Hello,

We clean supermarkets and clinics under contract and can't staff the night shifts any more. We want a small robot that sweeps, scrubs and dries hard floors on its own, in one pass. We would take 1,000 a year. It is a middle-priced machine: cost matters, but a breakdown at night costs us more.

It must fit our sites. With anything foldable folded, keep it within 750 mm long, 650 mm wide and 800 mm high, since it parks under worktops. Empty, it should weigh no more than 80 kg. It carries 14 L of clean water and takes up to 15 L back. It scrubs a strip of at least 380 mm, travels at 0.8 m/s or more, and leaves the floor dry in bends too.

We need 4 hours on a charge, on 24 V and an average of 310 W. There are ramps of 1 in 12 and door sills of 10 mm.

It must work with our existing dock, which it backs onto. On the centreline, the dock has two flat charging blades, one above the other, 22 mm apart and centred 445 mm above the floor. It gives 25 A. Its fill spout is at 314 mm and its drain at 262 mm.

People walk about while it works. It must not drive off a stair. It may slow to a crawl near obstacles, but if its front touches someone, it must stop before anything hard reaches them. With a flat battery, one person must be able to push or pull it away with 150 N.

Our cleaners have no tools. They must be able to empty the dirt, take out the main brushes and wipe out the waste tank by hand.

## Design

**Loads that follow from the brief**

1. **Weight and slope.** I allow 70 kg empty, so 99 kg with both tanks full. A ramp of 1 in 12 then asks 99 × 9.81 × 0.083 = 81 N. The blades drag about 15 N more. For the handle I take 200 N rather than 150 N, because people jerk.

**Fitting brushes, water and battery into one small body**

2. **Two rollers, not two discs.** Two 200 mm discs that overlap by 20 mm, for a strip of 380 mm, take 200 + √(200² − 180²) = 287 mm of length and don't throw dirt into a tray. Only 243 mm is free between castor and tyres. Two counter-rotating 78 mm rollers, 82 mm apart, take 160 mm and feed the tray. They are 420 mm long. A side brush at the front right brings in dirt from the edge.

3. **Tanks above, battery below.** Low tanks would lower the weight, but their outlet would lie under the dock's 262 mm drain and need a pump. With the tank floors at 371 mm, waste runs out by gravity. The 11 kg pack slides out sideways beneath them. One tank with a flexible bag would save room, but nobody could wipe it out by hand. The waste tank therefore has a slot of 90 × 294 mm under the lid.

4. **Two driven wheels and one castor.** The robot turns on the spot. Two castors would be steadier, but one set 100 mm off centre sweeps out to 155 mm, and the side brush comes in to 128 mm. The 127 mm hub motors turn at 150 rpm, which gives 1.0 m/s. On the ramp each needs (81 + 15) × 0.0635 / 2 = 3.0 N m, against 6 N m rated. Their spring brakes hold 2 × 8 / 0.0635 = 252 N, and a lever at each wheel lets them off for pushing.

**Keeping brushes and blades on an uneven floor**

5. **Trailing parallel links.** Deck and squeegee each hang on two 100 mm links that trail, so a sill lifts them. The top pin of each actuator rides in 32 mm slots, so the weight rests on the floor and not on the screw. The deck can sink 8 mm and the squeegee 18 mm; the ramp asks 7 of the deck at its foot and 16 of the squeegee at its top. Lifting the squeegee, about 5.5 kg, takes 54 × 100 / 45 = 120 N of the actuator's 300 N.

6. **One motor for both rollers.** Friction takes about 50 N × 0.5 × 0.039 m = 1.0 N m, against 3.5 N m rated. A pair of gears reverses the front roller. If a roller jams, the belt pulls 7 / 0.0159 = 440 N, and the overhang puts 1.8 times that, 790 N, on the outer bearing. That is why each stub has two bearings 28 mm apart.

7. **A squeegee that follows the bend.** It swings 10 degrees each way about a point 100 mm ahead of the axle. An arm to a real pivot there would rise 45 mm with the squeegee, into the axle beam at 70 mm. A curved rail between four rollers gives the same motion. The blades span 521 mm, so they overlap the scrubbed strip on both sides.

8. **Suction.** The blower pulls up to 16 kPa, a water column of 1.6 m; the inlet is about 0.62 m up. The same vacuum puts 0.245 × 0.40 × 16,000 = 1.6 kN on a long wall of the waste tank. It gets a 6 mm wall with flutes; the clean tank has 4 mm. Whether the flutes hold it, warm and for hours, has to be tested.

**Stopping, and being pushed**

9. **Soft front.** Lidars, cameras and ultrasonic sensors slow the robot to 0.1 m/s near obstacles. A hollow rubber bumper with a tape switch then trips the motor driver's quick stop through two comparators, without software in between. About 14 mm of travel is left after the switch closes.

10. **Edges.** Two sensors look 510 mm ahead of the castor; stopping from 1 m/s on a wet floor takes an estimated 440 mm. Two more watch the wheel tracks, and two look straight down behind the axle, one near each wheel.

11. **Handle.** It folds into the top and locks upright. At its free edge, 200 N × 0.194 m = 39 N m, against 40 N m for both hinges. The shelf of the column below sees 41 N m. Beside its hinge holes 98 × 3 mm of section are left, which makes about 280 MPa. S235 would yield, so the column is S355; its legs are too.

**How the pieces are made at 1,000 a year**

- Frame, brackets and links: laser-cut, folded steel, powder-coated or zinc-plated. This needs no tools of its own. The chassis plate is 6 mm; most folded parts are 2 to 4 mm.
- Squeegee plate, rails and suction tube: stainless 304, welded. Brush hood: stainless 430, which holds the tray's magnet.
- Pins, stubs and hubs: turned stainless 303, except the pin by which the actuator lifts the squeegee, which is alloy steel 42CrMo4.
- Skins: injection-moulded ABS and PC-ABS. Thermoforming has cheaper tools, but lips, screw wells and feet would become extra pieces. The shapes lean for draft.
- Tanks: rotationally moulded HDPE, hollow in one piece; the openings are cut afterwards.
- Blades and gaskets: die-cut. Bumper: compression-moulded EPDM.

**Bought**

- Hub motors, castors, rollers, gear motors, actuators, blower, pump, valves, 24 V 52 Ah pack, computer, sensors, display, locking hinges and pull strap.

**Leads and hoses**

- The pack feeds a 50 A fuse, a two-pole contactor, then fuses of 30, 15 and 10 A for wheels, blower and rollers.
- Stop button, brake levers and bumper all break the contactor's coil.
- Leads to the deck pass an edged window with slack for the lift. The corrugated suction hose has its own window, in which it swings.

**Order of assembly**

1. Chassis, bulkheads, battery bay, rear drop sensors, hangers and links.
2. Brush deck and squeegee, built on the bench, then pinned to the links; actuators.
3. Axle, castor, side-brush drive, electronics, pump and valves.
4. Skirts, pull strap, bumper, low drop sensors and waist bands.
5. Column legs, upper deck with blower, tanks.
6. Columns, panels, shells, top, lid and handle.
7. Battery, door and tray.

**Service without tools**

- The left cover pulls off its magnets and the tray slides out. Two thumb screws free the plate that holds the rollers.
- The strainer, inlet elbow and float valve pull out of the waste tank by hand.

**Check against the brief**

- Size: met, about 650 × 545 × 686 mm over side brush and squeegee knobs, handle folded; about 680 × 565 mm with the squeegee swung aside.
- Mass: by estimate 70 kg against 80 kg; to be added up from the parts and confirmed on a scale.
- Water, 14 and 15 L: by estimate just reached; to be tested by filling.
- Scrubbed strip: met, 420 mm. Speed: met except down ramps, 1.0 m/s. At that speed the tufts move at 1.06 m/s, so one roller barely slides on the floor; slower runs scrub better.
- Dry bends: to be tested.
- 4 hours: met at 310 W, 24 × 52 / 310 = 4.0 h, with a new pack run flat and no reserve for ageing. At full suction it is missed: 250 W blower + 42 W computer, lidar and pump + 35 W travel + 27 W rollers = 354 W before side brush, brakes and lights, or 3.5 h at best. The controller therefore throttles the blower to keep the average at 310 W. With 44 W for side brush, brakes and lights, that leaves it about 162 W; whether the floor still dries has to be tested. For 4 hours even when aged to 80%, the pack needs 52 / 0.8 = 65 Ah, so more room and 3 kg: do you want that?
- Ramp: met on torque. Float and wet grip are to be tested: in work the support wheels are set 2 mm up, so that tufts and blades bend. That alone would leave the deck 6 mm to sink where the ramp asks 7, and the squeegee 16 mm where it asks 16. So the controller lets the deck's actuator run on 2 mm further and the squeegee's 1 mm, for 8 and 18 mm; that uses up the deck's stroke.
- 10 mm sill: missed from a standstill with full tanks. The castor needs about 0.98 × 380 = 370 N of push, more than the tyres grip on a wet floor. At speed it is to be tested, also for the tray's channel, which is only 8 mm above the floor in work; the castor's stool then sees an estimated 220 MPa. That is close to the 235 MPa at which S235 yields, so the stool is S355 too. At sills, with nobody near, the robot lifts the deck, dries the floor behind it, then lifts the squeegee too and takes a run-up, at a speed to be tested. The drive wheels need a grip of 34.2 / 53.5 = 0.64 there, which a wet floor lacks too. If the run-up fails, castor and wheels must grow.
- Dock: met in the height of contacts and ports, 445, 314 and 262 mm, in the contacts' spacing, 22 mm, and in current, 30 A against 25 A; docking to be tested, since the squeegee's knobs stand about 115 mm further back than the contacts. Does your dock leave that much room below its drain?
- Stairs: to be tested. One sensor behind the axle would miss the other wheel when backing at a slant, so each wheel has its own. The left one hangs below the suction hose, which fills the matching place. At a slant of 30 degrees it still gives 70 × cos 30° − 73 × sin 30° = 24 mm of warning. Of the 440 mm from 1 m/s, braking at 1.56 m/s² takes 320 mm, so 120 mm, or 0.12 s, are delay. From 0.2 m/s that would make 13 + 24 = 37 mm, which is too much. So the robot backs at 0.1 m/s, which takes 3 + 12 = 15 mm. At steeper slants that runs out, so the robot backs only over floor that it has just crossed, and onto its dock. Down a ramp, 1 m/s takes 1 / (2 × 0.75) + 0.12 = 0.79 m, more than the 510 mm seen. There it must keep to 0.7 m/s, for 0.41 m: may it fall below your 0.8 m/s?
- Touch: to be tested. On a wet floor, at an estimated 1.56 m/s², a crawl of 0.2 m/s would take 0.2² / (2 × 1.56) = 12.8 mm, plus 1 mm of delay, against 14 mm. That is too close, and fails on a ramp. So the crawl is 0.1 m/s, which takes 0.1² / (2 × (1.56 − 0.81)) = 6.7 mm even downhill, plus 0.5 mm of delay. The bumper covers the front only.
- Push by hand: to be tested, with the brakes let off. Tufts and blades drag 25 + 15 N and a ramp adds 81 N, which leaves 29 N of the 150 N for rolling drag, still to be measured. The handle's hinges hold, 29 N m at 150 N. At full height, 0.85 m up, a pull of 150 N makes 127 N m and can rear the empty robot onto its squeegee; a stop pin then keeps the load off the actuator. The handle is therefore for pushing, and a strap for pulling is screwed to the chassis at the rear of the waist. There 200 N × 0.19 m makes 38 N m, while the weight on the castor holds 380 × 0.34 = 129 N m with full tanks and about 90 N m empty. That 200 N on the handle can't tip it right over has to be tested.
- No tools: met for tray, rollers and waste tank. Side brush and blades need a key. The tray holds only 46 × 420 × 35 mm, about 0.7 L. If that doesn't last a night on your floors, it must grow.
- Breakdowns at night: not shown; drives, lifts and pump need an endurance run before release.
- Cost: not costed; bought parts and moulds have to be priced first.

The tests of ramp, sill, stairs, touch, pushing and endurance hold up the release. The larger pack isn't in the model that follows; it waits for your answer.

design.py (build123d, millimetres) builds the pieces and their assembly, and ends with product, the parts list, where each made piece names the folder of its shop programs. Its other words: bodies: what moves as one, the first standing still; joins: how the copies of a body hold; joints: a tree, each at 0 in the pose drawn; stops: copies that meet at the end of a range; loops: pins that close a linkage; couples: gears, screws, belts and cables; rolls: how it runs on the floor; cables: drawn only; order: each copy with the way it comes from, and how far; show: about six seconds of the product at work; along: threaded on before the wire is fixed; carries: the load of its use; yearly: how many are made in a year; spec: the ratings, loads, sizes and flows of such a product; drives: what moves each axis. Part 1 of 6:

FILE: design.py
import math
from functools import cache

from build123d import *

# Compact scrubber-dryer robot. x runs to the rear, y to the robot's right; the origin lies under the middle of the drive axle.

# Body: a plan is four corner circles (x, y, r), from the right rear round to the left rear, and the four bows between them
WALL = 3
SEAM = 0.6
LIP_IN, LIP_OUT = 5.8, 3.3  # joggled lips, measured in from the skin
FOOT_Z, CREASE_Z, DECK_Z, TOP_Z = 217, 226, 645, 660
FOOT_PLAN = [(-28, 107, 135), (-254, 107, 135), (-254, -107, 135), (-28, -107, 135)]
TOP_PLAN = [(-18, 108, 98), (-226, 108, 98), (-226, -108, 98), (-18, -108, 98)]
BODY_BOWS = (900, 900, 900, 900)
PANEL_HALF = 100
TRIM_X, TRIM_Z, TRIM_SLOPE, TRIM_H, TRIM_PROUD = -348, 494, 11.6, 9, 1.2
DOOR_FRONT, DOOR_REAR, DOOR_TOP = -225, -43, 389
SIDE_CAP_X, SIDE_CAP_Y, SIDE_CAP_Z, SIDE_CAP_D, SIDE_CAP_BORE = -113, 237, 436, 66, 56
SIDE_CAP_COLLAR, FINGER_W, FINGER_T, BARB = 9, 12, 1.6, 0.45  # the cap snaps behind a collar
PINHOLE_AT, EYE_AT, EYE_D = (-28, 251), (-76, 241), 12  # pinhole in the right shell, round window low in the front panel
SONAR_Z, SONAR_EYE, SONAR_PITCH, SONAR_SUNK = 253, 15, 22, 2.6
SONARS = [(2, 228), (1, 132), (0, 37)]  # corner of the plan, bearing
NOSE_X, NOSE_REACH, NOSE_Z, NOSE_FLARE = -344, 50, 595, 10
NOSE_BOW, NOSE_BOW_ANGLE, NOSE_CORNER = 120, 18, 16
SMILE_R, SMILE_Z, SMILE_W, SMILE_ARC = 35, 616, 8, 144
CAMERA_FLOOR, CAMERA_FOLD, CAMERA_TILT, CAMERA_LOW, CAMERA_UP, CAMERA_SILL = -336, 492, 30, 473, 14.5, 18
CONTACT_Z, FILL_Z, DRAIN_Z, PORT_D = 445, 314, 262, 22  # dock faces
POWER_Z = 540  # on-off button
PANEL_WELLS = [(s * 45, z) for z in (392, 560) for s in (-1, 1)]  # screws that tie the rear panel to its column
STOP_Z, STOP_HOLE = 616, 16.2
HOSE_Y, HOSE_CLIPS, HOSE_END = 80, (256, 471), 500

# Skirt, bumper and waist
SKIRT_LOW, SKIRT_TOP, SKIRT_EDGE = 75, 192, 11
SKIRT_LOW_PLAN = [(-19, 115, 138), (-340, 200, 65), (-300, -140, 105), (-19, -115, 138)]
SKIRT_TOP_PLAN = [(-10, 115, 127), (-337, 200, 54), (-297, -140, 94), (-10, -115, 127)]
SKIRT_BOWS = (2500, 1700, 800, 900)
ARCH = [(135, 166), (45, 146), (-3, 86), (-8, 78), (-17, SKIRT_LOW)]
SKIRT_SEAM_Y, HATCH_FRONT, HATCH_HOLE = -103, -233, (-55, 230)
COVER_FRONT, COVER_REAR, COVER_TOP = -306, -44, 168
COVER_LUGS, COVER_STRIKE = [(-250, -238), (-100, -240)], (12, 2)  # magnets hold the cover; their strikes' diameter and thickness
BUMPER_H, BUMPER_T, BUMPER_LEFT, BUMPER_RIGHT = 25, 12, -334, -258
# The bumper is a hollow safety edge on a steel bar that lies behind the skirt's edge. Its rib closes a tape switch and then folds,
# while the wheel driver's quick stop halts the robot from the 0.1 m/s to which the lidars and sonars slow it near anything
BUMPER_WALL, BUMPER_LIP, BUMPER_BAR, BAR_INSET, TAPE = 1.8, 2, (4, 20), 9, (2.5, 13)  # the bar's face lies BAR_INSET inside the skirt's foot
BUMPER_Z, BAR_SHORT, BUMPER_LEAD, BUMPER_GROMMET = SKIRT_LOW + BUMPER_H / 2, 9, (-413, -70), 7
BUMPER_STAYS, STAY_FOOT, STAY_HOLES = [(-405, -133), (-408, 153), (-300, 265)], (24, 60), [(31, -12.5), (51, -12.5)]
HOSE_NOTCH = (-170, -70, 180)  # in the skirt's rear wall, for the suction hose of the raised squeegee: from y to y, height
MID_X, WAIST_X, WAIST_Y, WAIST_R, WAIST_TOP, WAIST_GAP = -126, 205, 220, 70, 238, 32
LIGHT_LEG = 45
WAIST_SCREW_Z, SHELL_FEET, DOOR_FEET, PANEL_FEET = 204, 120, 94, 44
SKIRT_SCREWS = {"left": [(-316, -130), (-200, -208), (-110, -208), (36, -194), (66, -45)], "front": [(-318, -70), (-318, 110), (-275, 203)],
                "hatch": [(-200, 208), (-70, 208)], "rear": [(22, 203), (66, 120), (66, 45)]}
PULL_AT, PULL_STRAP = (96, 22), (25, 134, 2.5)  # the strap for pulling a dead robot lies in the rear of the waist: its screw; width, length and thickness

# Lid and handle
LID_LOW, CROWN_Z, CROWN_R = 647, 664, 7000
LID_PLAN = [(-146, 184, 22), (-222, 108, 92), (-222, -108, 92), (-146, -184, 22)]
HANDLE_PLAN = [(-17, 108, 92), (-91, 178, 28), (-91, -178, 28), (-17, -108, 92)]
LID_AXIS, LID_OPEN, HINGE_BAR_HALF, HINGE_BAR_X = (-132, 654), 105, 122, (-147, -125)
HANDLE_AXIS, HANDLE_OPEN, HINGE_Y = (75, 653.5), 90, 42
HINGE_BARREL, HINGE_FOOT_W, HINGE_LEAF_W, HINGE_T = 12, 30, 12, 4
SPINDLE_D, RELEASE, THUMB_ROOM = 7, 3, (63, 104)  # the hinges' release: diameter and travel; front edge and outer y of the room for a thumb
DISPLAY_X, DISPLAY_L, DISPLAY_W, DISPLAY_LOW, SCREEN = -24, 235, 160, 655.5, (136, 217)
HANDLE_PLATE_Z, HANDLE_PLATE_T = 650, 3
GRIP = [(-92, 140), (24, 140), (24, 165), (-92, 179)]
HANDLE_SCREWS = [(DISPLAY_X + a, b) for a in (-62, 0, 62) for b in (-128, 128)]  # from below, into bosses of the shell
GRIP_WELL, LID_WELL = (-43, 126, 136, 22), (-232, 80, 188, 14)  # finger room in the top band: x, length, inner y, depth
MOUTH_AT, MOUTH_SIZE, MOUTH_RIM, MOUTH_TOP = (-219, 0), (116, 320), 13, 648  # the waste tank's neck, whose slot of 90 x 294 takes hand and forearm
FILLER_AT, FILLER_D, FILLER_BORE, FILLER_TOP = (-44, 0), 68, 44, 626
FUNNEL_D, FUNNEL_FLOOR, FUNNEL_HOLE = 68, 633, 40  # spilt water runs down it into the tank
GASKET_W, GASKET_T, GASKET_PRESS = 10, 6, 2  # foam under the tank's cover
TANK_COVER_Z, TANK_COVER_TABS, RIB_PITCH, BAFFLE_Y = MOUTH_TOP + GASKET_T - GASKET_PRESS, (44, 380), 39, -78
NECK_SEAL, FILLER_GASKET = (6.5, -0.8, 3), (FILLER_D - 8, FILLER_BORE, 6)  # edges, measured out from the neck, and thickness; diameter, bore, thickness
STRIKE_X, STRIKE_TOP, MAGNET, MAGNET_GAP = -293, DECK_Z + 2, (10, 3), 0.3  # the lid's catch
BAND_SCREWS, LID_MAGNETS = ([(STRIKE_X, s * y) for s in (-1, 1)] for y in (32, 54))
HINGE_FOOT, HINGE_LEAF = [(-36, 0), (-54, 0)], [(a, s * (HINGE_FOOT_W + HINGE_LEAF_W + 1) / 2) for a in (-13, -37) for s in (-1, 1)]  # screws, from the hinge's axis
HINGE_SCREWS, LEAF_SCREWS = ([(HANDLE_AXIS[0] + a, y + b) for y in (-HINGE_Y, HINGE_Y) for a, b in holes] for holes in (HINGE_FOOT, HINGE_LEAF))
BAR_SCREWS = [(-137, y) for y in (-75, 75)]
DISPLAY_LEAD_X, LEAD_HOLE, LOOP_ROOM = 65, 16, (8, 27)  # the lead lies in a loop in a window of the handle's plate: its front edge and width
LIDAR_SEAT_Z, LIDAR_SIDE, DOME_D, DOME_TOP = 617, 65, 47, 686
CAP_SCREWS = [(NOSE_X + a, b) for a in (-23, 23) for b in (-23, 23)]
LIDAR_SCREWS = [(NOSE_X + a, b) for a in (0, 24) for b in (-22, 22)]
SMILE_BOARD_X, SMILE_BOARD_Z, SMILE_BOARD, SMILE_POSTS, SMILE_LEAD = -366, 594, (70, 34), [(-14, 6), (14, 6)], (0, -9)
SMILE_CORNER = 14
SCANNER_X, SCANNER_D = -318, 44

# Tanks
UPPER_Z, TANK_TOP, TANK_EDGE = 371, 616, 14
CLEAN_WALL, WASTE_WALL = 4, 6
WASTE_PLANS = ([(-152, 202, 25), (-247, 147, 70), (-247, -147, 70), (-152, -202, 25)], [(-156, 182, 25), (-240, 130, 70), (-240, -130, 70), (-156, -182, 25)])
# Flutes stiffen the waste tank's long walls against 16 kPa of vacuum; the wide one in front makes room for the column
FLUTE_Y, FLUTE_R, FLUTE_DEPTH, FLUTE_BLEND, RECESS_X, RECESS_W = (-114, -38, 38, 114), 22, 14, 18, (-299, -296), 170
CLEAN_PLANS = ([(-24, 148, 70), (-86, 202, 25), (-86, -202, 25), (-24, -148, 70)], [(-28, 131, 70), (-82, 181, 25), (-82, -181, 25), (-28, -131, 70)])
WASTE_BOWS, CLEAN_BOWS = (900, 3500, 900, 6000), (900, 6000, 900, 3500)
VACUUM_AT, SUCTION_AT, PIPE_D, GROMMET_HOLE = (-166, -152), (-164, -77), 32, 38
WASTE_DRAIN, WASTE_PROBE, CLEAN_OUT, CLEAN_IN, CLEAN_PROBE = (-210, -76), (-208, -182), (16, 107), (16, -55), (16, -125)
CLEAN_PORTS, FITTING_HOLE, DRAIN_HOLE = [CLEAN_OUT, CLEAN_IN, CLEAN_PROBE], 18, 30
FITTING_Z, FITTING_D, PROBE_L = UPPER_Z - 2, 12.8, 232
# Offset bends lead both standpipes into the neck. The probe ends a run at z = 590, 14 L, and the float shuts at 605, 15 L; inlet and intake lie above both
OFFSET, OFFSET_RISE, OFFSET_BEARING, SPIGOT_Z, SOCKET_L, SOCKET_D, ELBOW_RISE = 52, 102, 132, 609, 16, 37, 16
PIPE_Z, COLLAR_Z, COLLAR_D, COLLAR_BORE = (349, SPIGOT_Z - OFFSET_RISE), (363, UPPER_Z - 4), 40, PIPE_D + 0.1
GAP_X, TIE_Y, TIE_D, TIE_L, TIE_THREAD = -119, 152, 10, 240, 20
TIES = [(GAP_X, s * TIE_Y) for s in (-1, 1)]
PAD_SIZE, PADS = 30, [(-153, -194), (-153, TIE_Y), (-285, -140), (-285, 140), (-84, -168), (-84, 168), (15, -90), (15, 62)]  # the clamps bear inside each tank's four

# Frame
CHASSIS_LOW, CHASSIS_TOP, UPPER_LOW, UPPER_TOP = 183, 189, 365, 368
CLINCH = {4: (5.4, 7.9, 2), 5: (6.4, 8.7, 2), 6: (8.7, 11, 4)}  # self-clinching nuts: hole, diameter, height
NUT_HOLE, POST_D = {d: size[0] for d, size in CLINCH.items()}, 4.2
BAY_HALF, COLUMN_X, COLUMN_HALF = 102, 178, 66  # bulkheads and columns, from the middle of the body
STRONG_BEND = 2  # inside radius of bends in S355, in thicknesses
LEG_X, LEG_W, LEG_SET, LEG_KNEE, LEG_BOLT_Z = 65, 26, 20, 330, (386, 446)  # the rear column's legs stand LEG_SET further forward on the chassis
LEG_Y = (-COLUMN_HALF - 1.5, COLUMN_HALF + 1.5)
LEG_BOLTS, LEG_FEET = [(LEG_X + 3, z) for z in LEG_BOLT_Z], [(LEG_X - LEG_SET + a, y + 13) for y in LEG_Y for a in (-6.5, 6.5)]
BAND_SCREW_Z, BAND_NOTCH, BAND_WAY, BAND_SLOT = 229, 220, (HOSE_Y + 6, WAIST_SCREW_Z + 1), (30, 18)
BULKHEAD_FEET = [(MID_X + e * (BAY_HALF + 16), s * y) for e in (-1, 1) for s in (-1, 1) for y in (95, 180)]
DECK_SCREWS = [(MID_X + e * (BAY_HALF + 16), y) for e in (-1, 1) for y in (-180, 30, 180)]
COLUMN_FEET = [(MID_X + e * (COLUMN_X + 16), s * 50) for e in (-1, 1) for s in (-1, 1)]
BATTERY_X, BATTERY_W, BATTERY_Y, BATTERY_Z, RAIL_W = -134, 156, (-55, 180), (224, 361), 9
RAIL_X, RAIL_TOP, KEEPER_Z = BATTERY_W / 2 + 0.5 + RAIL_W / 2, 238, 231
RAIL_PITCH, SHELF_X = 90, 22
RAIL_SCREWS = [(BATTERY_X + s * RAIL_X, sum(BATTERY_Y) / 2 + e * RAIL_PITCH / 2) for s in (-1, 1) for e in (-1, 1)]
RAIL_SECTION = [(-RAIL_W / 2, CHASSIS_TOP), (RAIL_W / 2, CHASSIS_TOP), (RAIL_W / 2, BATTERY_Z[0] - 6), (SHELF_X, BATTERY_Z[0] - 6), (SHELF_X, BATTERY_Z[0]),
                (RAIL_W / 2, BATTERY_Z[0]), (RAIL_W / 2, RAIL_TOP), (-RAIL_W / 2, RAIL_TOP)]
BOX_Y, COMPUTER_Z, DRIVER_Z = 114, 312, 231
COMPUTER_SCREWS, DRIVER_SCREWS = ([(BOX_Y + a, z + b) for a in (-61, 61) for b in (-20, 20)] for z in (COMPUTER_Z, DRIVER_Z))
BOARD_Y, BOARD_Z, BOARD_SIZE, BOARD_POST = -125, 295, (140, 100), 8
BOARD_SOCKETS = {name: (16 * k - 56, b) for b, row in (
    (-36, ["squeegee lift", "pump", "water valve", "clean probe", "drain valve", "blower", "left lights", "left sonar"]),
    (-22, ["deck lift", "side brush", "rollers", "right drop", "bumper", "left drop", "right lights", "right sonars"]),
    (36, ["power", "waste probe", "computer", "coil", "smile", "stop", "levers", "rear drop"])) for k, name in enumerate(row)} | {"left lookout": (22, 20), "right lookout": (36, 20)}
BOARD_HOLES = [(a, b) for a in (-65, 0, 65) for b in (-45, 45)]
CONTACTOR_AT, SPEAKER_AT = (-290, 55), (-289, -135)
FUSE_AT, FUSE_BLOCK_AT, FUSE_SIZE = (197, 310), (197, 263), (22, 40, 30)  # y and z on the front bulkhead, just inside the battery door; window and depth
# Drop sensors. The full robot needs 440 to stop from 1 m/s on a wet floor: two lookouts see the floor 510 ahead of the castor,
# two low sensors watch the wheels' tracks 610 ahead of the axle, and two look down behind it, for backing at 0.1 m/s
DROP_X, DROP_Y, DROP_Z, DROP_TILT, DROP_YAW, DROP_L, DROP_PITCH = -396, 100, 62, 15, 17, 18, 32
LOOKOUT_Y, LOOKOUT_Z, LOOKOUT_TILT, WEDGE, WEDGE_PITCH, REAR_DROP_AT = 126, 229, 24, (42, 16, 8), 14, (70, 115)
REAR_DROP_SCREWS = [(REAR_DROP_AT[0], REAR_DROP_AT[1] + s * DROP_PITCH / 2) for s in (-1, 1)]
LEFT_REAR_DROP, HUNG_SCREWS = (70, -105, 95), [(88, -67), (88, -53)]  # the left one hangs on a bracket, below the suction hose
FLOOR_SCREWS = [(x, y + s * half) for (x, y), half in ((CONTACTOR_AT, 25), (SPEAKER_AT, 27)) for s in (-1, 1)]
DROP_FOOT_X, DROP_FOOT_PITCH = -360, 24
SCANNER_SCREWS = [(SCANNER_X, s * 14) for s in (-1, 1)]
PUMP_AT, VALVE_AT, DRAIN_VALVE_AT = (116, 246), (180, 266), (-174, 284)  # y and z on the rear bulkhead
TUBE_WAY, BATTERY_WAY, WAY_D = (194, 211), (194, 346), 20
VALVE_SCREWS = [(y + s * 24, z) for y, z in (VALVE_AT, DRAIN_VALVE_AT) for s in (-1, 1)] + [(PUMP_AT[0], PUMP_AT[1] + s * 42) for s in (-1, 1)]
BLOWER_Z, BLOWER_D, MOUNT_H = 335, 112, 30
BLOWER_EARS = [(66 * math.cos(math.radians(a)), 66 * math.sin(math.radians(a))) for a in (15, 135, 255)]
BLOWER_MOUNTS = [(VACUUM_AT[0] + a, VACUUM_AT[1] + b) for a, b in BLOWER_EARS]
BLOWER_OUTLET = (72, -40, -30)
EXHAUST_AT, EXHAUST_Z = (-66, VACUUM_AT[1] + BLOWER_OUTLET[1]), (158, 280)  # the wet air leaves under the chassis
HOSE_WINDOW = [(8, -78), (72, -78), (72, -148), (56, -166), (42, -166), (8, -108)]  # the suction hose lifts and swings in it
LEAD_WINDOW, TRIM_GRIP = [(-304, -50), (-304, -96), (-258, -96), (-258, -50)], 4  # leads of the deck; both windows have an edge trim

# Running gear
WHEEL_R, TRACK, TYRE_W, HUB_W, AXLE_D, AXLE_FLAT = 63.5, 356, 42, 72, 17, 6.5
BEAM_X, BEAM_Y, CLAMP_Y, CLAMP_W, CLAMP_PITCH = (-43, 31), 134, 111, 30, 36
BEAM_SCREWS, BEAM_FLANGE_X = [(x, s * 156) for x in (-33, 10) for s in (-1, 1)], 18
BRAKE_LEVER_L, BRAKE_LEVER_DROOP, BRAKE_RELEASE = 60, 30, 25
CLAMP_SCREWS = [(a * CLAMP_PITCH / 2, s * CLAMP_Y) for a in (-1, 1) for s in (-1, 1)]
CASTOR_X, CASTOR_TRAIL, CASTOR_R, CASTOR_H = -362, 20, 35, 100
CASTOR_SCREWS = [(CASTOR_X + a, b) for a in (-20, 20) for b in (-20, 20)]
STOOL_T, STOOL_FRONT, STOOL_REAR = 4, -378, -314
STOOL_SCREWS = [(x, s * 58) for x in (STOOL_FRONT + 10, STOOL_REAR - 10) for s in (-1, 1)]
BRUSH_AT, BRUSH_R, BRUSH_FACE, TUFTS = (-364, 205), 77, 80, 12  # side brush
BRUSH_TILT, BRUSH_BEARING = 4, 45  # it leans toward the front right, so that it sweeps inward and returns clear of the floor
BRUSH_MOTOR_HOLES = [(a * 9.9, b * 9.9) for a in (-1, 1) for b in (-1, 1)]
BRUSH_ARM_HOLES = [(a, -44) for a in (-9, 9)]
TRAILER_R, TRAILER_TRAIL, OUTRIGGER_L, OUTRIGGER_DROP, OUTRIGGER_PITCH, OUTRIGGER_T = 13, 7, 54, 13, 19, 4

# Lifts: two pairs of parallel links. Both trail, so that a sill lifts what they pull
LINK_L, LINK_W, LINK_Y, LINK_MID, CHEEK_Y, PIN_D = 100, 18, 65, 45, 70, 8
BRACE_L, BRACE_T, BRACE_GAP, BRACE_WINDOW = 82, 2, 0.15, (46, 60)
DECK_PIVOTS, DECK_DROP, DECK_LIFT = [(-219, 136), (-219, 160)], 33, 40
SQUEEGEE_PIVOTS, SQUEEGEE_DROP, SQUEEGEE_LIFT = [(22, 101), (22, 123)], 25, 45
DECK_SLANT, SQUEEGEE_SLANT = (math.degrees(math.asin(drop / LINK_L)) for drop in (DECK_DROP, SQUEEGEE_DROP))
DECK_PINS = [(x + math.sqrt(LINK_L ** 2 - DECK_DROP ** 2), z - DECK_DROP) for x, z in DECK_PIVOTS]
SQUEEGEE_PINS = [(x + math.sqrt(LINK_L ** 2 - SQUEEGEE_DROP ** 2), z - SQUEEGEE_DROP) for x, z in SQUEEGEE_PIVOTS]
HANGER_SCREWS, DECK_HANGER_SCREWS = ([(x, s * 56) for x in places for s in (-1, 1)] for places in ((-35, 20), (-226, -204)))
# A hard pull on the handle rears the robot onto the squeegee. Its upper link then meets a pin of the frame, before the actuator's float is used up
STOP_RISE, STOP_REACH = SQUEEGEE_LIFT + 2, 24
STOP_SLANT, STOP_OFFSET = math.asin((STOP_RISE - SQUEEGEE_DROP) / LINK_L), (LINK_W + PIN_D) / 2
REARING_STOP = (SQUEEGEE_PIVOTS[1][0] + STOP_REACH * math.cos(STOP_SLANT) - STOP_OFFSET * math.sin(STOP_SLANT),
                SQUEEGEE_PIVOTS[1][1] + STOP_REACH * math.sin(STOP_SLANT) + STOP_OFFSET * math.cos(STOP_SLANT))
EAR_REACH, HOOD_EAR_REACH, EAR_GAP, EAR_HOLES = 48, 24, 13, (23, 34)
# Each actuator hangs in slots of length FLOAT and runs on by RUN_ON, so that deck and squeegee ride the floor by their weight:
# the deck can sink 8 and rise 24, the squeegee 18 and 47; a ramp of 1 in 12 asks 7 and 16.
# In work both lie 2 lower than drawn, and the controller adds 2 and 1 to the run-on
FLOAT, RUN_ON, TOP_PIN_Z = 32, 8, 318
ACTUATOR_TANG, ACTUATOR_L = 47, 149  # the tang keeps the gearbox under the ears at the top of the float
HOOD_TOP = 83
DECK_TOP_PIN, SQUEEGEE_TOP_PIN = ((MID_X + end * (BAY_HALF + 2 + EAR_REACH), TOP_PIN_Z) for end in (-1, 1))
DECK_LIFT_PIN = (DECK_TOP_PIN[0], HOOD_TOP + HOOD_EAR_REACH)
SQUEEGEE_LIFT_PIN = tuple(a + (b - a) * LINK_MID / LINK_L for a, b in zip(SQUEEGEE_PIVOTS[1], SQUEEGEE_PINS[1]))

# Brush deck
# Tufts and blades are drawn just touching the floor; in work the trailers are screwed 2 up, so that they bend under 50 N and 30 N
ROLLER_X, ROLLER_R, ROLLER_Y = (-251, -169), 39, (-220, 200)
HOOD_X, HOOD_Y, TRAY_X, TRAY_Z = (-294, -72), (-226, 204), (-126, -75), (12, 73)
HOOD_LOW, TRAY_GUIDE, ROLLER_FLOAT = 26, 10, 2  # front wall's edge, height of the tray's guide, the rollers' end play each way
# Water leaves the tray through slots in its floor and windows in the hood's channel, ahead of the squeegee
TRAY_SLOT, TRAY_SLOT_PITCH, TRAY_SLOTS, TRAY_DRAINS = (28, 2.5), 14, 6, [(sum(TRAY_X) / 2, y) for y in (-160, -60, 40, 140)]
GUARD_SCREWS = [(-270, 39), (-201, 44), (-183, 44), (-153, 28)]
BRUSH_RELIEF = (60, 12)  # length and height of the front wall's cut corner, where the side brush sweeps in
PLATE_SCREWS = [(-268, 96), (-100, 96)]
GEAR_PLATE_X, GEAR_PLATE_Z, GEAR_PLATE_T = (-292, -132), (14, 141), 15
MODULE, TEETH, GEAR_W, HUB_AF = 2, 24, 8, 17
BELT_PITCH, BELT_TEETH, PULLEY_TEETH, BELT_W = 5, 49, 20, 9  # HTD 5M
BELT_SPAN = (BELT_TEETH - PULLEY_TEETH) * BELT_PITCH / 2
COUNTER_X, MOTOR_X = (sum(ROLLER_X) / 2 + s * MODULE * TEETH / 2 for s in (-1, 1))
MOTOR_Z = ROLLER_R + math.sqrt(BELT_SPAN ** 2 - (ROLLER_X[1] - MOTOR_X) ** 2)
SHAFTS = [(ROLLER_X[0], ROLLER_R), (ROLLER_X[1], ROLLER_R), (COUNTER_X, MOTOR_Z)]
SHAFT_D, SHAFT_FLAT, SHAFT_END, SHOULDER_D, DOG_AF, DOG_L = 10, 3.5, 41, 13.5, 14, 18
BEARING_D, BEARING_W, PULLEY_AT, PULLEY_W = 22, 6, 25, 13  # bearing 6900; places from the gear plate's inner face
SEAT_D, SEAT_BORE, SEAT_LEAD = BEARING_D - 0.01, 19, 0.4  # M7
# A housing sets each stub's bearings 28 apart: the outer one takes 1.8 times the belt's pull, 790 N with a jammed roller
HOUSING_Z, HOUSING_D, HOUSING_HOLE, HOUSING_PRESS = (-22, 2 * BEARING_W), 32, 28, 0.02
DOG_END = HOUSING_Z[0] - DOG_L
MOTOR_HOLES, MOTOR_PILOT = [(a * 14, b * 14) for a in (-1, 1) for b in (-1, 1)], 26
GEAR_PLATE_SCREWS, BELT_COVER_SCREWS = [(x, 72) for x in (-220, -200, -139)], [(-280, 100), (-140, 100)]
DRIP_AT, DRIP_D, DRIP_HOLES = (-283, 72), 8, [-195 + 53 * k for k in range(8)]
CLEVIS_SCREWS = [(x, s * 42) for x in (-136, -113) for s in (-1, 1)]
DECK_OUTRIGGERS = [(-278, y, 180) for y in (-168, 100)]  # x, y, bearing
MAGNET_AT, MAGNET_SEAT = (-100, 64), 9.85

# Squeegee: a bow is (x at its middle, first radius, first angle, second radius, last angle)
REAR_BOW, FRONT_BOW, BOW_FLAT = (168, 700, 13, 115, 76), (136, 480, 20, 190, 46), 5
REAR_STATIONS, FRONT_STATIONS = (-64, -30, -8, 0, 8, 30, 64), (-38, -14, 0, 14, 38)  # screws, by the angle along the bow
BAR_LOW, BAR_TOP, RAIL_LOW, RAIL_T, BLADE_T, STRAP_T, STRAP_SCREW_Z = 60, 65, 22, 4, 3, 1.5, 42
SWING_X, SWING, SLIDER_X, SLIDER_PITCH, CARRIER_TOP = -100, 10, 152, 50, 117
# The bar swings on a curved rail between four flanged rollers
SWING_R, SWING_W, SWING_LOW, SWING_T, SWING_LOBE = 257, 18, 69, 6, 12
GUIDE_D, GUIDE_FLANGE, GUIDE_PLAY = 16, 21, 0.15
FRONT_SPREAD, REAR_SPREAD = 11, 8.5  # the rear rollers stand closer together, beside the way on which the bar breaks away at full swing
SWING_SPACER = (5.3, 18)  # bore and diameter; its broad faces keep the bar from pitching
DISC_SPRING, DISC_FREE, DISC_FITTED = (5.2, 15, 0.7), 1.1, 0.8  # bore, diameter and thickness; heights
PORT_AT, PORT_TUBE, PORT_L, PORT_LEAN = (137, -134), 25, 30, 25  # short and steep, so that its hose clears the tyre by 10, swung and sunk
SNOUT_LOW = 12  # the snout reaches down to the water
SQUEEGEE_OUTRIGGERS = [(140, s * 165, s * 23) for s in (-1, 1)]
END_SCREWS, PLUG_SCREWS = ([(x, s * y) for s in (-1, 1)] for x, y in ((72, 238), (116, 180)))
END_SHOULDER, CARRIER_SQUARE = 12, (153, 91, 7)  # x, z and side of the square holes in the carrier's cheeks


# ---------------------------------------------------------------- features

X, Y, Z = Vector(1, 0, 0), Vector(0, 1, 0), Vector(0, 0, 1)
FOOTED = (Align.CENTER, Align.CENTER, Align.MIN)
CUT, KEEP = Mode.SUBTRACT, Mode.INTERSECT
FAR = 900


def sin(degrees):
    return math.sin(math.radians(degrees))


def cos(degrees):
    return math.cos(math.radians(degrees))


def tan(degrees):
    return math.tan(math.radians(degrees))


def span(x=(-FAR, FAR), y=(-FAR, FAR), z=(-FAR, FAR)):
    """The room between pairs of planes."""
    low = [min(pair) for pair in (x, y, z)]
    return Solid.make_box(*(abs(b - a) for a, b in (x, y, z)), Plane(low))


def block(x, y, z, mode=Mode.ADD):
    add(span(x, y, z), mode=mode)


def rod(at, way, d, length, mode=Mode.ADD):
    add(Solid.make_cylinder(d / 2, length, Plane(at, z_dir=way)), mode=mode)


def bores(points, way, d, depth):
    add([Solid.make_cylinder(d / 2, depth, Plane(at, z_dir=way)) for at in points], mode=CUT)


def cone(at, way, d0, d1, length):
    return Solid.make_cone(d0 / 2, d1 / 2, length, Plane(at, z_dir=way))


def on(points, z):
    return [(x, y, z) for x, y in points]


def seat(at, way):
    """The place of a part whose own z points that way."""
    return Plane(at, z_dir=way).location


def side_view(y):
    """A sketch plane with x and z as its axes; it extrudes toward -y."""
    return Plane.XZ.offset(-y)


def plan(corners, bows, z=0, inset=0):
    """Corner arcs joined by tangent bows."""
    runs = []
    for (ax, ay, ar), (bx, by, br), bow in zip(corners, corners[1:] + corners[:1], bows):
        a, b = Vector(ax, ay, z), Vector(bx, by, z)
        d, way = (b - a).length, (b - a).normalized()
        along = ((bow - ar) ** 2 - (bow - br) ** 2 + d * d) / (2 * d)
        centre = a + way * along + Z.cross(way) * math.sqrt((bow - ar) ** 2 - along ** 2)
        start, end = (a - centre).normalized(), (b - centre).normalized()
        runs.append([centre + v * (bow - inset) for v in (start, (start + end).normalized(), end)])
    edges = []
    for before, run, (x, y, r) in zip(runs[-1:] + runs, runs, corners):
        centre = Vector(x, y, z)
        middle = centre + (before[2] + run[0] - centre * 2).normalized() * (r - inset)
        edges += [Edge.make_three_point_arc(before[2], middle, run[0]), Edge.make_three_point_arc(*run)]
    return Wire(edges)


def between(low, high, share):
    return [tuple(u + (v - u) * share for u, v in zip(a, b)) for a, b in zip(low, high)]


def body_plan(z):
    return between(FOOT_PLAN, TOP_PLAN, (z - FOOT_Z) / (TOP_Z - FOOT_Z))


def skirt_plan(z):
    return between(SKIRT_LOW_PLAN, SKIRT_TOP_PLAN, (z - SKIRT_LOW) / (SKIRT_TOP - SKIRT_LOW))


@cache
def hull(inset=0):
    """The leaning body, tucked in under the crease at its foot."""
    return Solid.make_loft([plan(body_plan(z), BODY_BOWS, z, inset + tuck) for z, tuck in ((CREASE_Z - 66, 22), (CREASE_Z, 0), (TOP_Z + 60, 0))], ruled=True)


def skin_x(end, y, z):
    """Where the front (-1) or rear (1) of the body lies."""
    (x, corner_y, r), bow = body_plan(z)[end < 0], BODY_BOWS[1]
    return x + end * (math.sqrt(bow ** 2 - y ** 2) - math.sqrt((bow - r) ** 2 - corner_y ** 2))


def rear_face(y, z):
    """The plane that touches the rear of the body; its z points out."""
    at = Vector(skin_x(1, y, z), y, z)
    across, up = Vector(skin_x(1, y + 1, z), y + 1, z) - at, Vector(skin_x(1, y, z + 1), y, z + 1) - at
    return Plane(at, x_dir=across, z_dir=across.cross(up))


def under_trim(rise):
    """All that lies under the sloping line of the trim, moved up by rise."""
    return Pos(TRIM_X, 0, TRIM_Z + rise) * Rot(0, -TRIM_SLOPE, 0) * span(z=(-FAR, 0))


def sonar_face(corner, bearing):
    """The floor of an ultrasonic sensor's recess; its z points out."""
    way = Vector(cos(bearing), sin(bearing), 0)
    low, high = (Vector(*body_plan(z)[corner][:2], z) + way * body_plan(z)[corner][2] for z in (SONAR_Z, SONAR_Z + 1))
    across = Z.cross(way)
    return Plane(low, x_dir=across, z_dir=across.cross(high - low)).offset(-SONAR_SUNK)


def flared_slot(face, length, width, depth, flare=62):
    with BuildPart() as recess:
        for rise in (0, depth):
            with BuildSketch(face.offset(rise)):
                SlotOverall(length + 2 * rise * tan(flare), width + 2 * rise * tan(flare))
        loft()
    return recess.part


def waist_foot(way, across, width, ledge=None):
    """A ledge and a tab that reach from a cover's lower edge to the waist band."""
    reach = WAIST_X if way.X else WAIST_Y
    with BuildPart() as foot:
        with BuildSketch(Plane(Vector(MID_X, 0, 0) + way * reach + Z.cross(way) * across, x_dir=way, z_dir=way.cross(Z))):
            Polygon((0, SKIRT_TOP + 3), (WALL, SKIRT_TOP + 3), (WALL, FOOT_Z - 1.2), (70, FOOT_Z - 0.2), (70, FOOT_Z + 3.2), (0, FOOT_Z + 2.2), align=None)
        extrude(amount=width / 2, both=True)
        add(hull(WALL / 2), mode=KEEP)
    return foot.part


def bent(points, t, way, reach, radius=1):
    """Sheet of thickness t along a centre line, bent at a radius of so many t. It runs along way between the two values of reach."""
    line = [Vector(p) for p in points]
    runs = [(b - a).normalized() for a, b in zip(line, line[1:])]
    mitres = [Z.cross(a + b) / (1 + a.dot(b)) * (t / 2) for a, b in zip(runs[:1] + runs, runs + runs[-1:])]
    plane = Plane.YZ.offset(reach[0]) if way.X else side_view(reach[0]) if way.Y else Plane.XY.offset(reach[0])
    with BuildPart() as sheet:
        with BuildSketch(plane) as edge:
            Polygon(*[p - m for p, m in zip(line, mitres)], *[p + m for p, m in zip(line, mitres)][::-1], align=None)
            for p, m, a, b in zip(line[1:], mitres[1:], runs, runs[1:]):
                inward = m if a.cross(b).Z > 0 else -m
                fillet(edge.vertices().sort_by_distance(p + inward)[0], radius * t)
                fillet(edge.vertices().sort_by_distance(p - inward)[0], (radius + 1) * t)
        extrude(amount=reach[1] - reach[0], dir=way)
    return sheet.part


def side_outline(points, radius):
    """A rounded outline in x and z that runs right across."""
    with BuildPart() as outline:
        with BuildSketch(side_view(300)) as edge:
            Polygon(*points, align=None)
            fillet(edge.vertices(), radius)
        extrude(amount=600, dir=-Y)
    return outline.part


def across(points, y):
    return [(x, y, z) for x, z in points]


def upright(points, x):
    return [(x, y, z) for y, z in points]


def turned(profile):
    """Revolves a profile of (diameter, z) about z."""
    with BuildSketch(Plane.XZ) as half:
        Polygon(*[(d / 2, z) for d, z in profile], align=None)
    revolve(half.sketch, Axis.Z)


def ring(bore, d, z0, z1):
    with BuildPart() as sleeve:
        turned([(bore, z0), (d, z0), (d, z1), (bore, z1)])
    return sleeve.part


def window(corners, grow=0):
    """A window of the chassis, with round corners."""
    with BuildSketch() as opening:
        Polygon(*corners, align=None)
        fillet(opening.vertices(), 12)
        if grow:
            offset(amount=grow)
    return opening.sketch


def oval(size, grow=0):
    """A slot along y, or a circle."""
    wide, long = (v + 2 * grow for v in size)
    with BuildSketch() as outline:
        if long > wide:
            SlotOverall(long, wide, rotation=90)
        else:
            Circle(wide / 2)
    return outline.sketch


def brush_place():
    """The face of the side brush's motor; its z is the leaning axis, its y points outward."""
    return Pos(*BRUSH_AT, BRUSH_FACE) * Rot(0, 0, BRUSH_BEARING) * Rot(-BRUSH_TILT, 0, 0)


def brush_arm_screws():
    return [(BRUSH_AT[0] + a * cos(BRUSH_BEARING) - b * sin(BRUSH_BEARING), BRUSH_AT[1] + a * sin(BRUSH_BEARING) + b * cos(BRUSH_BEARING)) for a, b in BRUSH_ARM_HOLES]


def drop_place(side):
    """A drop bracket, turned out toward the wheel's track."""
    return Pos(DROP_FOOT_X, side * DROP_Y) * Rot(0, 0, -side * DROP_YAW) * Pos(-DROP_FOOT_X, 0)


def drop_screws():
    return [tuple((drop_place(side) * Pos(DROP_FOOT_X, s * DROP_FOOT_PITCH / 2)).position)[:2] for side in (-1, 1) for s in (-1, 1)] + HUNG_SCREWS


@cache
def behind_bumper(near, inset=BAR_INSET + BUMPER_BAR[0]):
    """A plane on the floor, that far inside the skirt's foot; its x points inward."""
    outer, inner = (plan(SKIRT_LOW_PLAN, SKIRT_BOWS, 0, v).closest_points(Vertex(*near, 0))[0] for v in (inset - 1, inset))
    return Plane(inner, x_dir=inner - outer, z_dir=Z)


def stay_screws():
    return [tuple(behind_bumper(near).from_local_coords(at))[:2] for near in BUMPER_STAYS for at in STAY_HOLES]


def outrigger_screws(places):
    return [(x - s * sin(a) * OUTRIGGER_PITCH / 2, y + s * cos(a) * OUTRIGGER_PITCH / 2) for x, y, a in places for s in (-1, 1)]


def ear_screws(pin):
    return [(s * y, pin) for s in (-1, 1) for y in EAR_HOLES]


# ---------------------------------------------------------------- shells and panels

def door_outline(grow):
    with BuildPart() as door:
        with BuildSketch(side_view(300)):
            with Locations(((DOOR_FRONT + DOOR_REAR) / 2, DOOR_TOP - 150)):
                RectangleRounded(DOOR_REAR - DOOR_FRONT + 2 * grow, 300 + 2 * grow, 12 + grow)
        extrude(amount=150)
    return door.part


def side_cap_boss(inset):
    return cone((SIDE_CAP_X, SIDE_CAP_Y - inset, SIDE_CAP_Z), -Y, SIDE_CAP_D + 4 - inset, SIDE_CAP_D + 34 - inset, 20)


def side_cap_bore(grow=0):
    return cone((SIDE_CAP_X, SIDE_CAP_Y - SIDE_CAP_COLLAR, SIDE_CAP_Z), Y, SIDE_CAP_BORE + 2 * grow, SIDE_CAP_BORE + 2 * grow + 0.3, SIDE_CAP_COLLAR + 1)


def shell(side, drilled):
    sonars = [sonar_face(corner, bearing) for corner, bearing in SONARS if sin(bearing) * side > 0]
    lip_zone = span(y=(side * (PANEL_HALF + 12), side * FAR))
    with BuildPart() as half:
        add(hull() & under_trim(-SEAM / 2))
        add(hull(LIP_OUT) & (under_trim(TRIM_H + 8) & lip_zone))  # lip behind trim and top band
        if side > 0:
            add(side_cap_boss(0))
        add(hull(WALL) - (lip_zone - under_trim(-SEAM / 2 - WALL)), mode=CUT)
        add(hull(LIP_IN), mode=CUT)
        add(span(y=(side * (PANEL_HALF + SEAM / 2), side * FAR), z=(FOOT_Z, FAR)), mode=KEEP)
        for face in sonars:
            add(flared_slot(face.offset(-WALL), 49, 23, 5) & hull(WALL / 2))
            add(flared_slot(face, 46, 20, 4), mode=CUT)
            if drilled:
                bores([face.from_local_coords((s * SONAR_PITCH / 2, 0, 1)) for s in (-1, 1)], -face.z_dir, SONAR_EYE, 6)
        for s in (-1, 1):
            add(waist_foot(Y * side, s * SHELL_FEET, 20))
        bores([(MID_X + s * SHELL_FEET, side * (WAIST_Y - 1), WAIST_SCREW_Z) for s in (-1, 1)], Y * side, 4.5, 5)
        if side > 0:
            add([side_cap_boss(WALL), door_outline(0)], mode=CUT)
            add(cone((SIDE_CAP_X, SIDE_CAP_Y - 1, SIDE_CAP_Z), -Y, SIDE_CAP_BORE + 4.6, SIDE_CAP_BORE + 4.2, SIDE_CAP_COLLAR - 1))
            add(side_cap_bore(), mode=CUT)
            bores(across([PINHOLE_AT], WAIST_Y), Y, 3, 40)
    return half.part


def make_left_shell(drilled=True):
    return shell(-1, drilled)


def make_right_shell(drilled=True):
    return shell(1, drilled)


def make_battery_door():
    with BuildPart() as door:
        add(hull() & door_outline(-SEAM))
        add([hull(WALL), span(z=(0, FOOT_Z))], mode=CUT)
        add(waist_foot(Y, MID_X - (DOOR_FRONT + DOOR_REAR) / 2, DOOR_REAR - DOOR_FRONT - 8))
        block((MID_X - DOOR_FEET - 9, MID_X + DOOR_FEET + 9), (WAIST_Y, WAIST_Y + WALL), (SKIRT_TOP + 3, FOOT_Z - 3))
        bores([(MID_X + s * DOOR_FEET, WAIST_Y - 1, WAIST_SCREW_Z) for s in (-1, 1)], Y, 4.5, 5)
    return door.part


def nail_notch():
    return span((-5, 5), (-SIDE_CAP_D, -SIDE_CAP_BORE / 2 - 1.4), (0, 1))

def make_side_cap():
    """Closes the service opening between the tanks. Two fingers snap behind the shell's collar, with a ramp both ways; a notch takes a fingernail."""
    r, root = SIDE_CAP_BORE / 2 - 0.1, SIDE_CAP_COLLAR + 0.05
    with BuildPart() as cap:
        with BuildSketch(Plane.XZ):
            Polygon((r - FINGER_T - 0.15, 0), (r - FINGER_T + 0.15, -root - 3), (r - 0.4, -root - 3), (r + 0.1 + BARB, -root - 0.9), (r, -root), (r, 0), align=None)
        revolve(axis=Axis.Z)
        add(span(y=(-FINGER_W / 2, FINGER_W / 2)) + [span(y=(s * (FINGER_W / 2 + 2), s * FAR), z=(-2.5, 0)) for s in (-1, 1)], mode=KEEP)
        turned([(0, 0), (SIDE_CAP_D, 0), (SIDE_CAP_D - 0.2, 1.2), (SIDE_CAP_D - 2.4, 2.2), (0, 2.2)])
        add(nail_notch(), mode=CUT)
    return cap.part


def nose_plan(inset, back):
    """Half of it, about the lidar's axis: a bowed front, a round corner and a flared flank."""
    with BuildSketch() as half:
        with BuildLine():
            bow = CenterArc((NOSE_BOW - NOSE_REACH, 0), NOSE_BOW - inset, 180, -NOSE_BOW_ANGLE)
            corner = JernArc(bow @ 1, bow % 1, NOSE_CORNER - inset, NOSE_BOW_ANGLE + NOSE_FLARE - 90)
            x, y, _ = corner @ 1
            Polyline((x, y), (back, y + (back - x) * tan(NOSE_FLARE)), (back, 0), bow @ 0)
        make_face()
    return half.sketch


@cache
def nose(inset):
    """The lidar's cradle: a prow with a round chin."""
    half = Pos(NOSE_X, 0, NOSE_Z) * nose_plan(inset, 50)
    with BuildPart() as prow:
        extrude(half, amount=TOP_Z - NOSE_Z + 30, dir=Z)
        mirror(about=Plane.XZ)
        revolve(half, Axis((0, 0, NOSE_Z), -X), 180)
    return prow.part


@cache
def face_body(inset, blend):
    """The body with the nose blended into it."""
    with BuildPart() as body:
        add(hull(inset))
        add(nose(inset))
        root = [e for e in body.edges(Select.NEW) if e.bounding_box().size.Z > 1]
        fillet(root, blend)
    return body.part


def smile(grow=0):
    with BuildPart() as slot:
        with BuildSketch(Plane.YZ.offset(NOSE_X - NOSE_REACH - 5)):
            SlotArc(Edge.make_circle(SMILE_R, Plane((0, SMILE_Z)), 270 - SMILE_ARC / 2, 270 + SMILE_ARC / 2), SMILE_W + 2 * grow)
        extrude(amount=34, taper=-2)
    return slot.part


def upper_camera_face():
    """The tilted upper floor of the camera recess; its z looks down at the floor ahead."""
    up = Vector(-sin(CAMERA_TILT), 0, cos(CAMERA_TILT))
    return Plane(Vector(CAMERA_FLOOR, 0, CAMERA_FOLD) + up * CAMERA_UP, x_dir=-Y, z_dir=(-cos(CAMERA_TILT), 0, -sin(CAMERA_TILT)))


def camera_recess(grow):
    with BuildPart() as recess:
        for x, more, sill in ((CAMERA_FLOOR - 44, grow + 2, 456 - CAMERA_SILL), (CAMERA_FLOOR + grow, grow - 1, 456)):
            with BuildSketch(Plane.YZ.offset(x)) as mouth:
                Polygon((-54 - more, sill - more), (54 + more, sill - more), (47 + more, 518 + more), (-47 - more, 518 + more), align=None)
                fillet(mouth.vertices(), 9 + more)
        loft()
        split(bisect_by=upper_camera_face().offset(-grow))
    return recess.part


def panel_zone(end, half, low, high):
    return span((MID_X + end * 150, end * FAR), (-half, half), (low, high))


def make_front_panel():
    with BuildPart() as panel:
        add(face_body(0, 8) & panel_zone(-1, PANEL_HALF - SEAM / 2, FOOT_Z, TOP_Z - 3))
        add(hull(LIP_OUT) & panel_zone(-1, PANEL_HALF + 8, CREASE_Z + 8, DECK_Z - 6))  # lips behind the shells
        add(face_body(WALL, 8 + WALL) & panel_zone(-1, PANEL_HALF - SEAM / 2 - WALL, 200, 680), mode=CUT)
        add(hull(WALL + 0.01) & (panel_zone(-1, PANEL_HALF + 9, 200, 680) - span(z=(CREASE_Z + 8, DECK_Z - 6))), mode=CUT)
        add(hull(LIP_IN), mode=CUT)
        add(camera_recess(WALL) & hull(WALL / 2))
        add([camera_recess(0), smile()], mode=CUT)
        for z, high in ((CAMERA_LOW, 22), (upper_camera_face().origin.Z + 0.5, 17)):
            with BuildSketch(Plane.YZ.offset(CAMERA_FLOOR + 8)):
                with Locations((0, z)):
                    SlotOverall(83, high - 1)
            extrude(amount=-24, taper=-2, mode=CUT)
        add(cone((-400, *EYE_AT), X, EYE_D + 1, EYE_D - 0.2, 40) - hull(1), mode=CUT)
        for s in (-1, 1):
            add(waist_foot(-X, s * PANEL_FEET, 20))
        bores([(MID_X - WAIST_X + 1, s * PANEL_FEET, WAIST_SCREW_Z) for s in (-1, 1)], -X, 4.5, 5)
    return panel.part


def make_smile_lens():
    with BuildPart() as lens:
        add(nose(0) & smile(-0.15))
        add(nose(WALL + 0.05) & smile(2.5))  # flange, bonded behind the panel
        add(nose(WALL + 1.8), mode=CUT)
    return lens.part


def rear_seat(z, width, high, depth):
    """A flat seat, sunk into the rear panel."""
    with BuildPart() as pocket:
        with BuildSketch(Plane.YZ.offset(rear_seat_x(z) - depth)):
            with Locations((0, z)):
                RectangleRounded(width + 2 * depth, high + 2 * depth, 8 + depth)
        extrude(amount=20, taper=-8)
    return pocket.part


REAR_SEATS = [(CONTACT_Z, 84, 60), (FILL_Z, 40, 36), (DRAIN_Z, 40, 36), (POWER_Z, 32, 32)]


def rear_seat_x(z):
    return round(skin_x(1, 0, z)) - 6


def panel_well(y, z, grow):
    """A screw's well; its floor stands on the rear column."""
    return cone((MID_X + COLUMN_X + 2 * WALL - grow, y, z), X, 8.6 + 1.5 * grow, 10 + 1.5 * grow, 60)


def make_rear_panel():
    """Carries the on-off button and the dock's contacts and water ports, and hands the dock's push to the column."""
    with BuildPart() as panel:
        add(hull() & (under_trim(-SEAM / 2) & panel_zone(1, PANEL_HALF - SEAM / 2, FOOT_Z, FAR)))
        add(hull(LIP_OUT) & (under_trim(-SEAM / 2) & panel_zone(1, PANEL_HALF + 8, CREASE_Z + 8, FAR)))
        add(hull(WALL) & panel_zone(1, PANEL_HALF - SEAM / 2 - WALL, 200, FAR), mode=CUT)
        add(hull(LIP_IN), mode=CUT)
        for z, width, high in REAR_SEATS:
            add(rear_seat(z, width, high, WALL) & hull(WALL / 2))
            add(rear_seat(z, width, high, 0), mode=CUT)
        for at in PANEL_WELLS:
            add(panel_well(*at, WALL) & hull(WALL / 2))
            add(panel_well(*at, 0), mode=CUT)
        bores(upright(PANEL_WELLS, MID_X + COLUMN_X), X, 4.5, 3 * WALL)
        with BuildSketch(Plane.YZ.offset(70)):
            with Locations((0, CONTACT_Z)):
                RectangleRounded(44, 44, 5)
                with GridLocations(62, 0, 2, 1):
                    Circle(4.5 / 2)
            with Locations((0, FILL_Z), (0, DRAIN_Z)):
                Circle(PORT_D / 2)
            with Locations((0, POWER_Z)):
                Circle(STOP_HOLE / 2)
            with Locations((HOSE_Y, FOOT_Z)):  # drain hose
                SlotOverall(50, 18, rotation=90)
            with Locations((-62, 305)):  # cooling air
                with GridLocations(0, 10, 1, 9):
                    SlotOverall(44, 4)
        extrude(amount=60, mode=CUT)
        for s in (-1, 1):
            add(waist_foot(X, s * PANEL_FEET, 20))
        bores([(MID_X + WAIST_X - 1, s * PANEL_FEET, WAIST_SCREW_Z) for s in (-1, 1)], X, 4.5, 5)
    return panel.part


def trim(side):
    with BuildPart() as strip:
        add(hull(-TRIM_PROUD) & (under_trim(TRIM_H) - under_trim(0)))
        add(hull(WALL), mode=CUT)
        add([span(y=(side * SEAM / 2, -side * FAR)), panel_zone(-1, PANEL_HALF + SEAM / 2, 0, FAR)], mode=CUT)
    return strip.part


def make_left_trim():
    return trim(-1)


def make_right_trim():
    return trim(1)


# ---------------------------------------------------------------- top, lid and handle

def finger_well(size, side, grow):
    """The hollow under a grip of the handle, or under the lid's edge."""
    x, long, y, deep = size
    with BuildPart() as well:
        with BuildSketch(Plane.XY.offset(DECK_Z - deep - grow)):
            with Locations((x, side * (y + 84))):
                RectangleRounded(long + 1.2 * grow, 168 + 1.2 * grow, 14 + grow)
        extrude(amount=30, taper=-28)
        fillet(well.faces().sort_by(Axis.Z)[0].edges(), 10 + grow)
    return well.part


def hollows(grow):
    """What is sunk into the top band: the finger wells and the filler's funnel."""
    funnel = cone((*FILLER_AT, FUNNEL_FLOOR - grow), Z, FUNNEL_D + 0.8 * grow, FUNNEL_D + 0.8 * grow + 40, 20)
    return [finger_well(size, s, grow) for size in (GRIP_WELL, LID_WELL) for s in (-1, 1)] + [funnel]


def top_band_room(inset):
    return hull(inset) & (span(z=(0, DECK_Z - inset)) - hollows(inset))


def make_top_band(drilled=True):
    with BuildPart() as brow:  # the wall rises beside the front panel
        with BuildSketch(Plane.YZ.offset(-400)):
            Polygon((-178, DECK_Z - 3), (178, DECK_Z - 3), (131, TOP_Z), (-131, TOP_Z), align=None)
        extrude(amount=140)
        add(Solid.make_loft([plan(TOP_PLAN, BODY_BOWS, z, inset) for z, inset in ((DECK_Z - 4, 2.6), (TOP_Z + 1, 2))], ruled=True), mode=CUT)
    with BuildPart() as band:
        add(hull() & (span(z=(0, DECK_Z)) + brow.part - [under_trim(TRIM_H), *hollows(0)]))
        add(top_band_room(WALL), mode=CUT)
        add([span((-FAR, -318), (-PANEL_HALF - SEAM / 2, PANEL_HALF + SEAM / 2)), span((-FAR, -308), (-40, 40))], mode=CUT)
        extrude(Pos(*MOUTH_AT, DECK_Z + 1) * oval(MOUTH_SIZE, 2), amount=5, dir=-Z, mode=CUT)
        for points, d in (([(DISPLAY_LEAD_X, 0)], LEAD_HOLE), (BAND_SCREWS, 4.5), (HINGE_SCREWS, 5.5)):
            bores(on(points, DECK_Z + 1), -Z, d, 5)
        add([cone(at, -Z, 8.2, 7.8, 11) for at in on(BAR_SCREWS, DECK_Z - 2)])
        add([cone(at, -Z, 3.4, 3.2, 14) for at in on(BAR_SCREWS, DECK_Z + 0.5)], mode=CUT)
        if drilled:
            bores(on([FILLER_AT], FUNNEL_FLOOR), -Z, FUNNEL_HOLE, WALL)
            face = rear_face(0, STOP_Z)
            bores([face.offset(1).origin], -face.z_dir, STOP_HOLE, 6)
    return band.part


def lid_outline(inset):
    with BuildSketch() as outline:
        add(Face(plan(LID_PLAN, (894, 894, 894, 50000), inset=inset)))
        with Locations((NOSE_X - 13, 0)):
            Circle(63 + inset, mode=CUT)
        fillet([v for v in outline.vertices() if v.X < -300 and abs(v.Y) < 70], 40 - inset)
    return outline.sketch


def hinged_lid_outline(inset):
    with BuildSketch() as outline:
        add(lid_outline(inset))
        with Locations((HINGE_BAR_X[0] - 2 - inset, 0)):
            Rectangle(60, 2 * (HINGE_BAR_HALF + inset) + 1, align=(Align.MIN, Align.CENTER), mode=CUT)
    return outline.sketch


def handle_outline(inset):
    with BuildSketch() as outline:
        add(Face(plan(HANDLE_PLAN, (894, 50000, 894, 894), inset=inset)))
        with BuildSketch(mode=CUT) as grips:
            Polygon(*GRIP, align=None)
            fillet(grips.vertices(), 12)
            if inset:
                offset(amount=inset)
            mirror(about=Plane.XZ)
    return outline.sketch


@cache
def crowned(outline, inset):
    """A low crowned cover on that outline; with an inset, the room in it."""
    with BuildPart() as cover:
        extrude(Pos(0, 0, LID_LOW - inset) * outline(inset), amount=24, dir=Z)
        draft(cover.faces().filter_by(lambda f: f.bounding_box().size.Z > 1), Plane.XY.offset(LID_LOW), 1.5)
        with Locations((round(outline(0).bounding_box().center().X), 0, CROWN_Z - CROWN_R)):
            Sphere(CROWN_R - inset, arc_size1=-3, arc_size2=3, arc_size3=180, rotation=(90, 0, 0), align=None, mode=KEEP)
        fillet(cover.faces().filter_by(GeomType.SPHERE).edges(), 4.5 - inset)
    return cover.part


def heel(axis, y):
    """What a cover loses behind its hinge, so that it clears the deck as it opens."""
    with BuildPart() as relief:
        with BuildSketch(side_view(y)):
            with Locations(axis):
                Polygon((2, -12), (16, -12), (16, -1), (8, -2), (2, -7.2), align=None)
        extrude(amount=2 * y)
    return relief.part


def make_lid(drilled=True):
    with BuildPart() as lid:
        add(crowned(hinged_lid_outline, 0))
        add([crowned(hinged_lid_outline, WALL), heel(LID_AXIS, 220)], mode=CUT)
        d, high = MAGNET
        for at in on(LID_MAGNETS, STRIKE_TOP):  # the magnets' bosses
            add(cone(at, Z, d + 2.6, d + 2.9, 16) & crowned(hinged_lid_outline, WALL / 2))
            add([cone(at, Z, d + 0.2, d + 0.1, high + MAGNET_GAP), cone(at, Z, d - 0.7, d - 1, 16) & crowned(hinged_lid_outline, WALL)], mode=CUT)
        if drilled:
            bores([(LID_AXIS[0], -HINGE_BAR_HALF - 6, LID_AXIS[1])], Y, 5.2, 2 * HINGE_BAR_HALF + 12)
    return lid.part
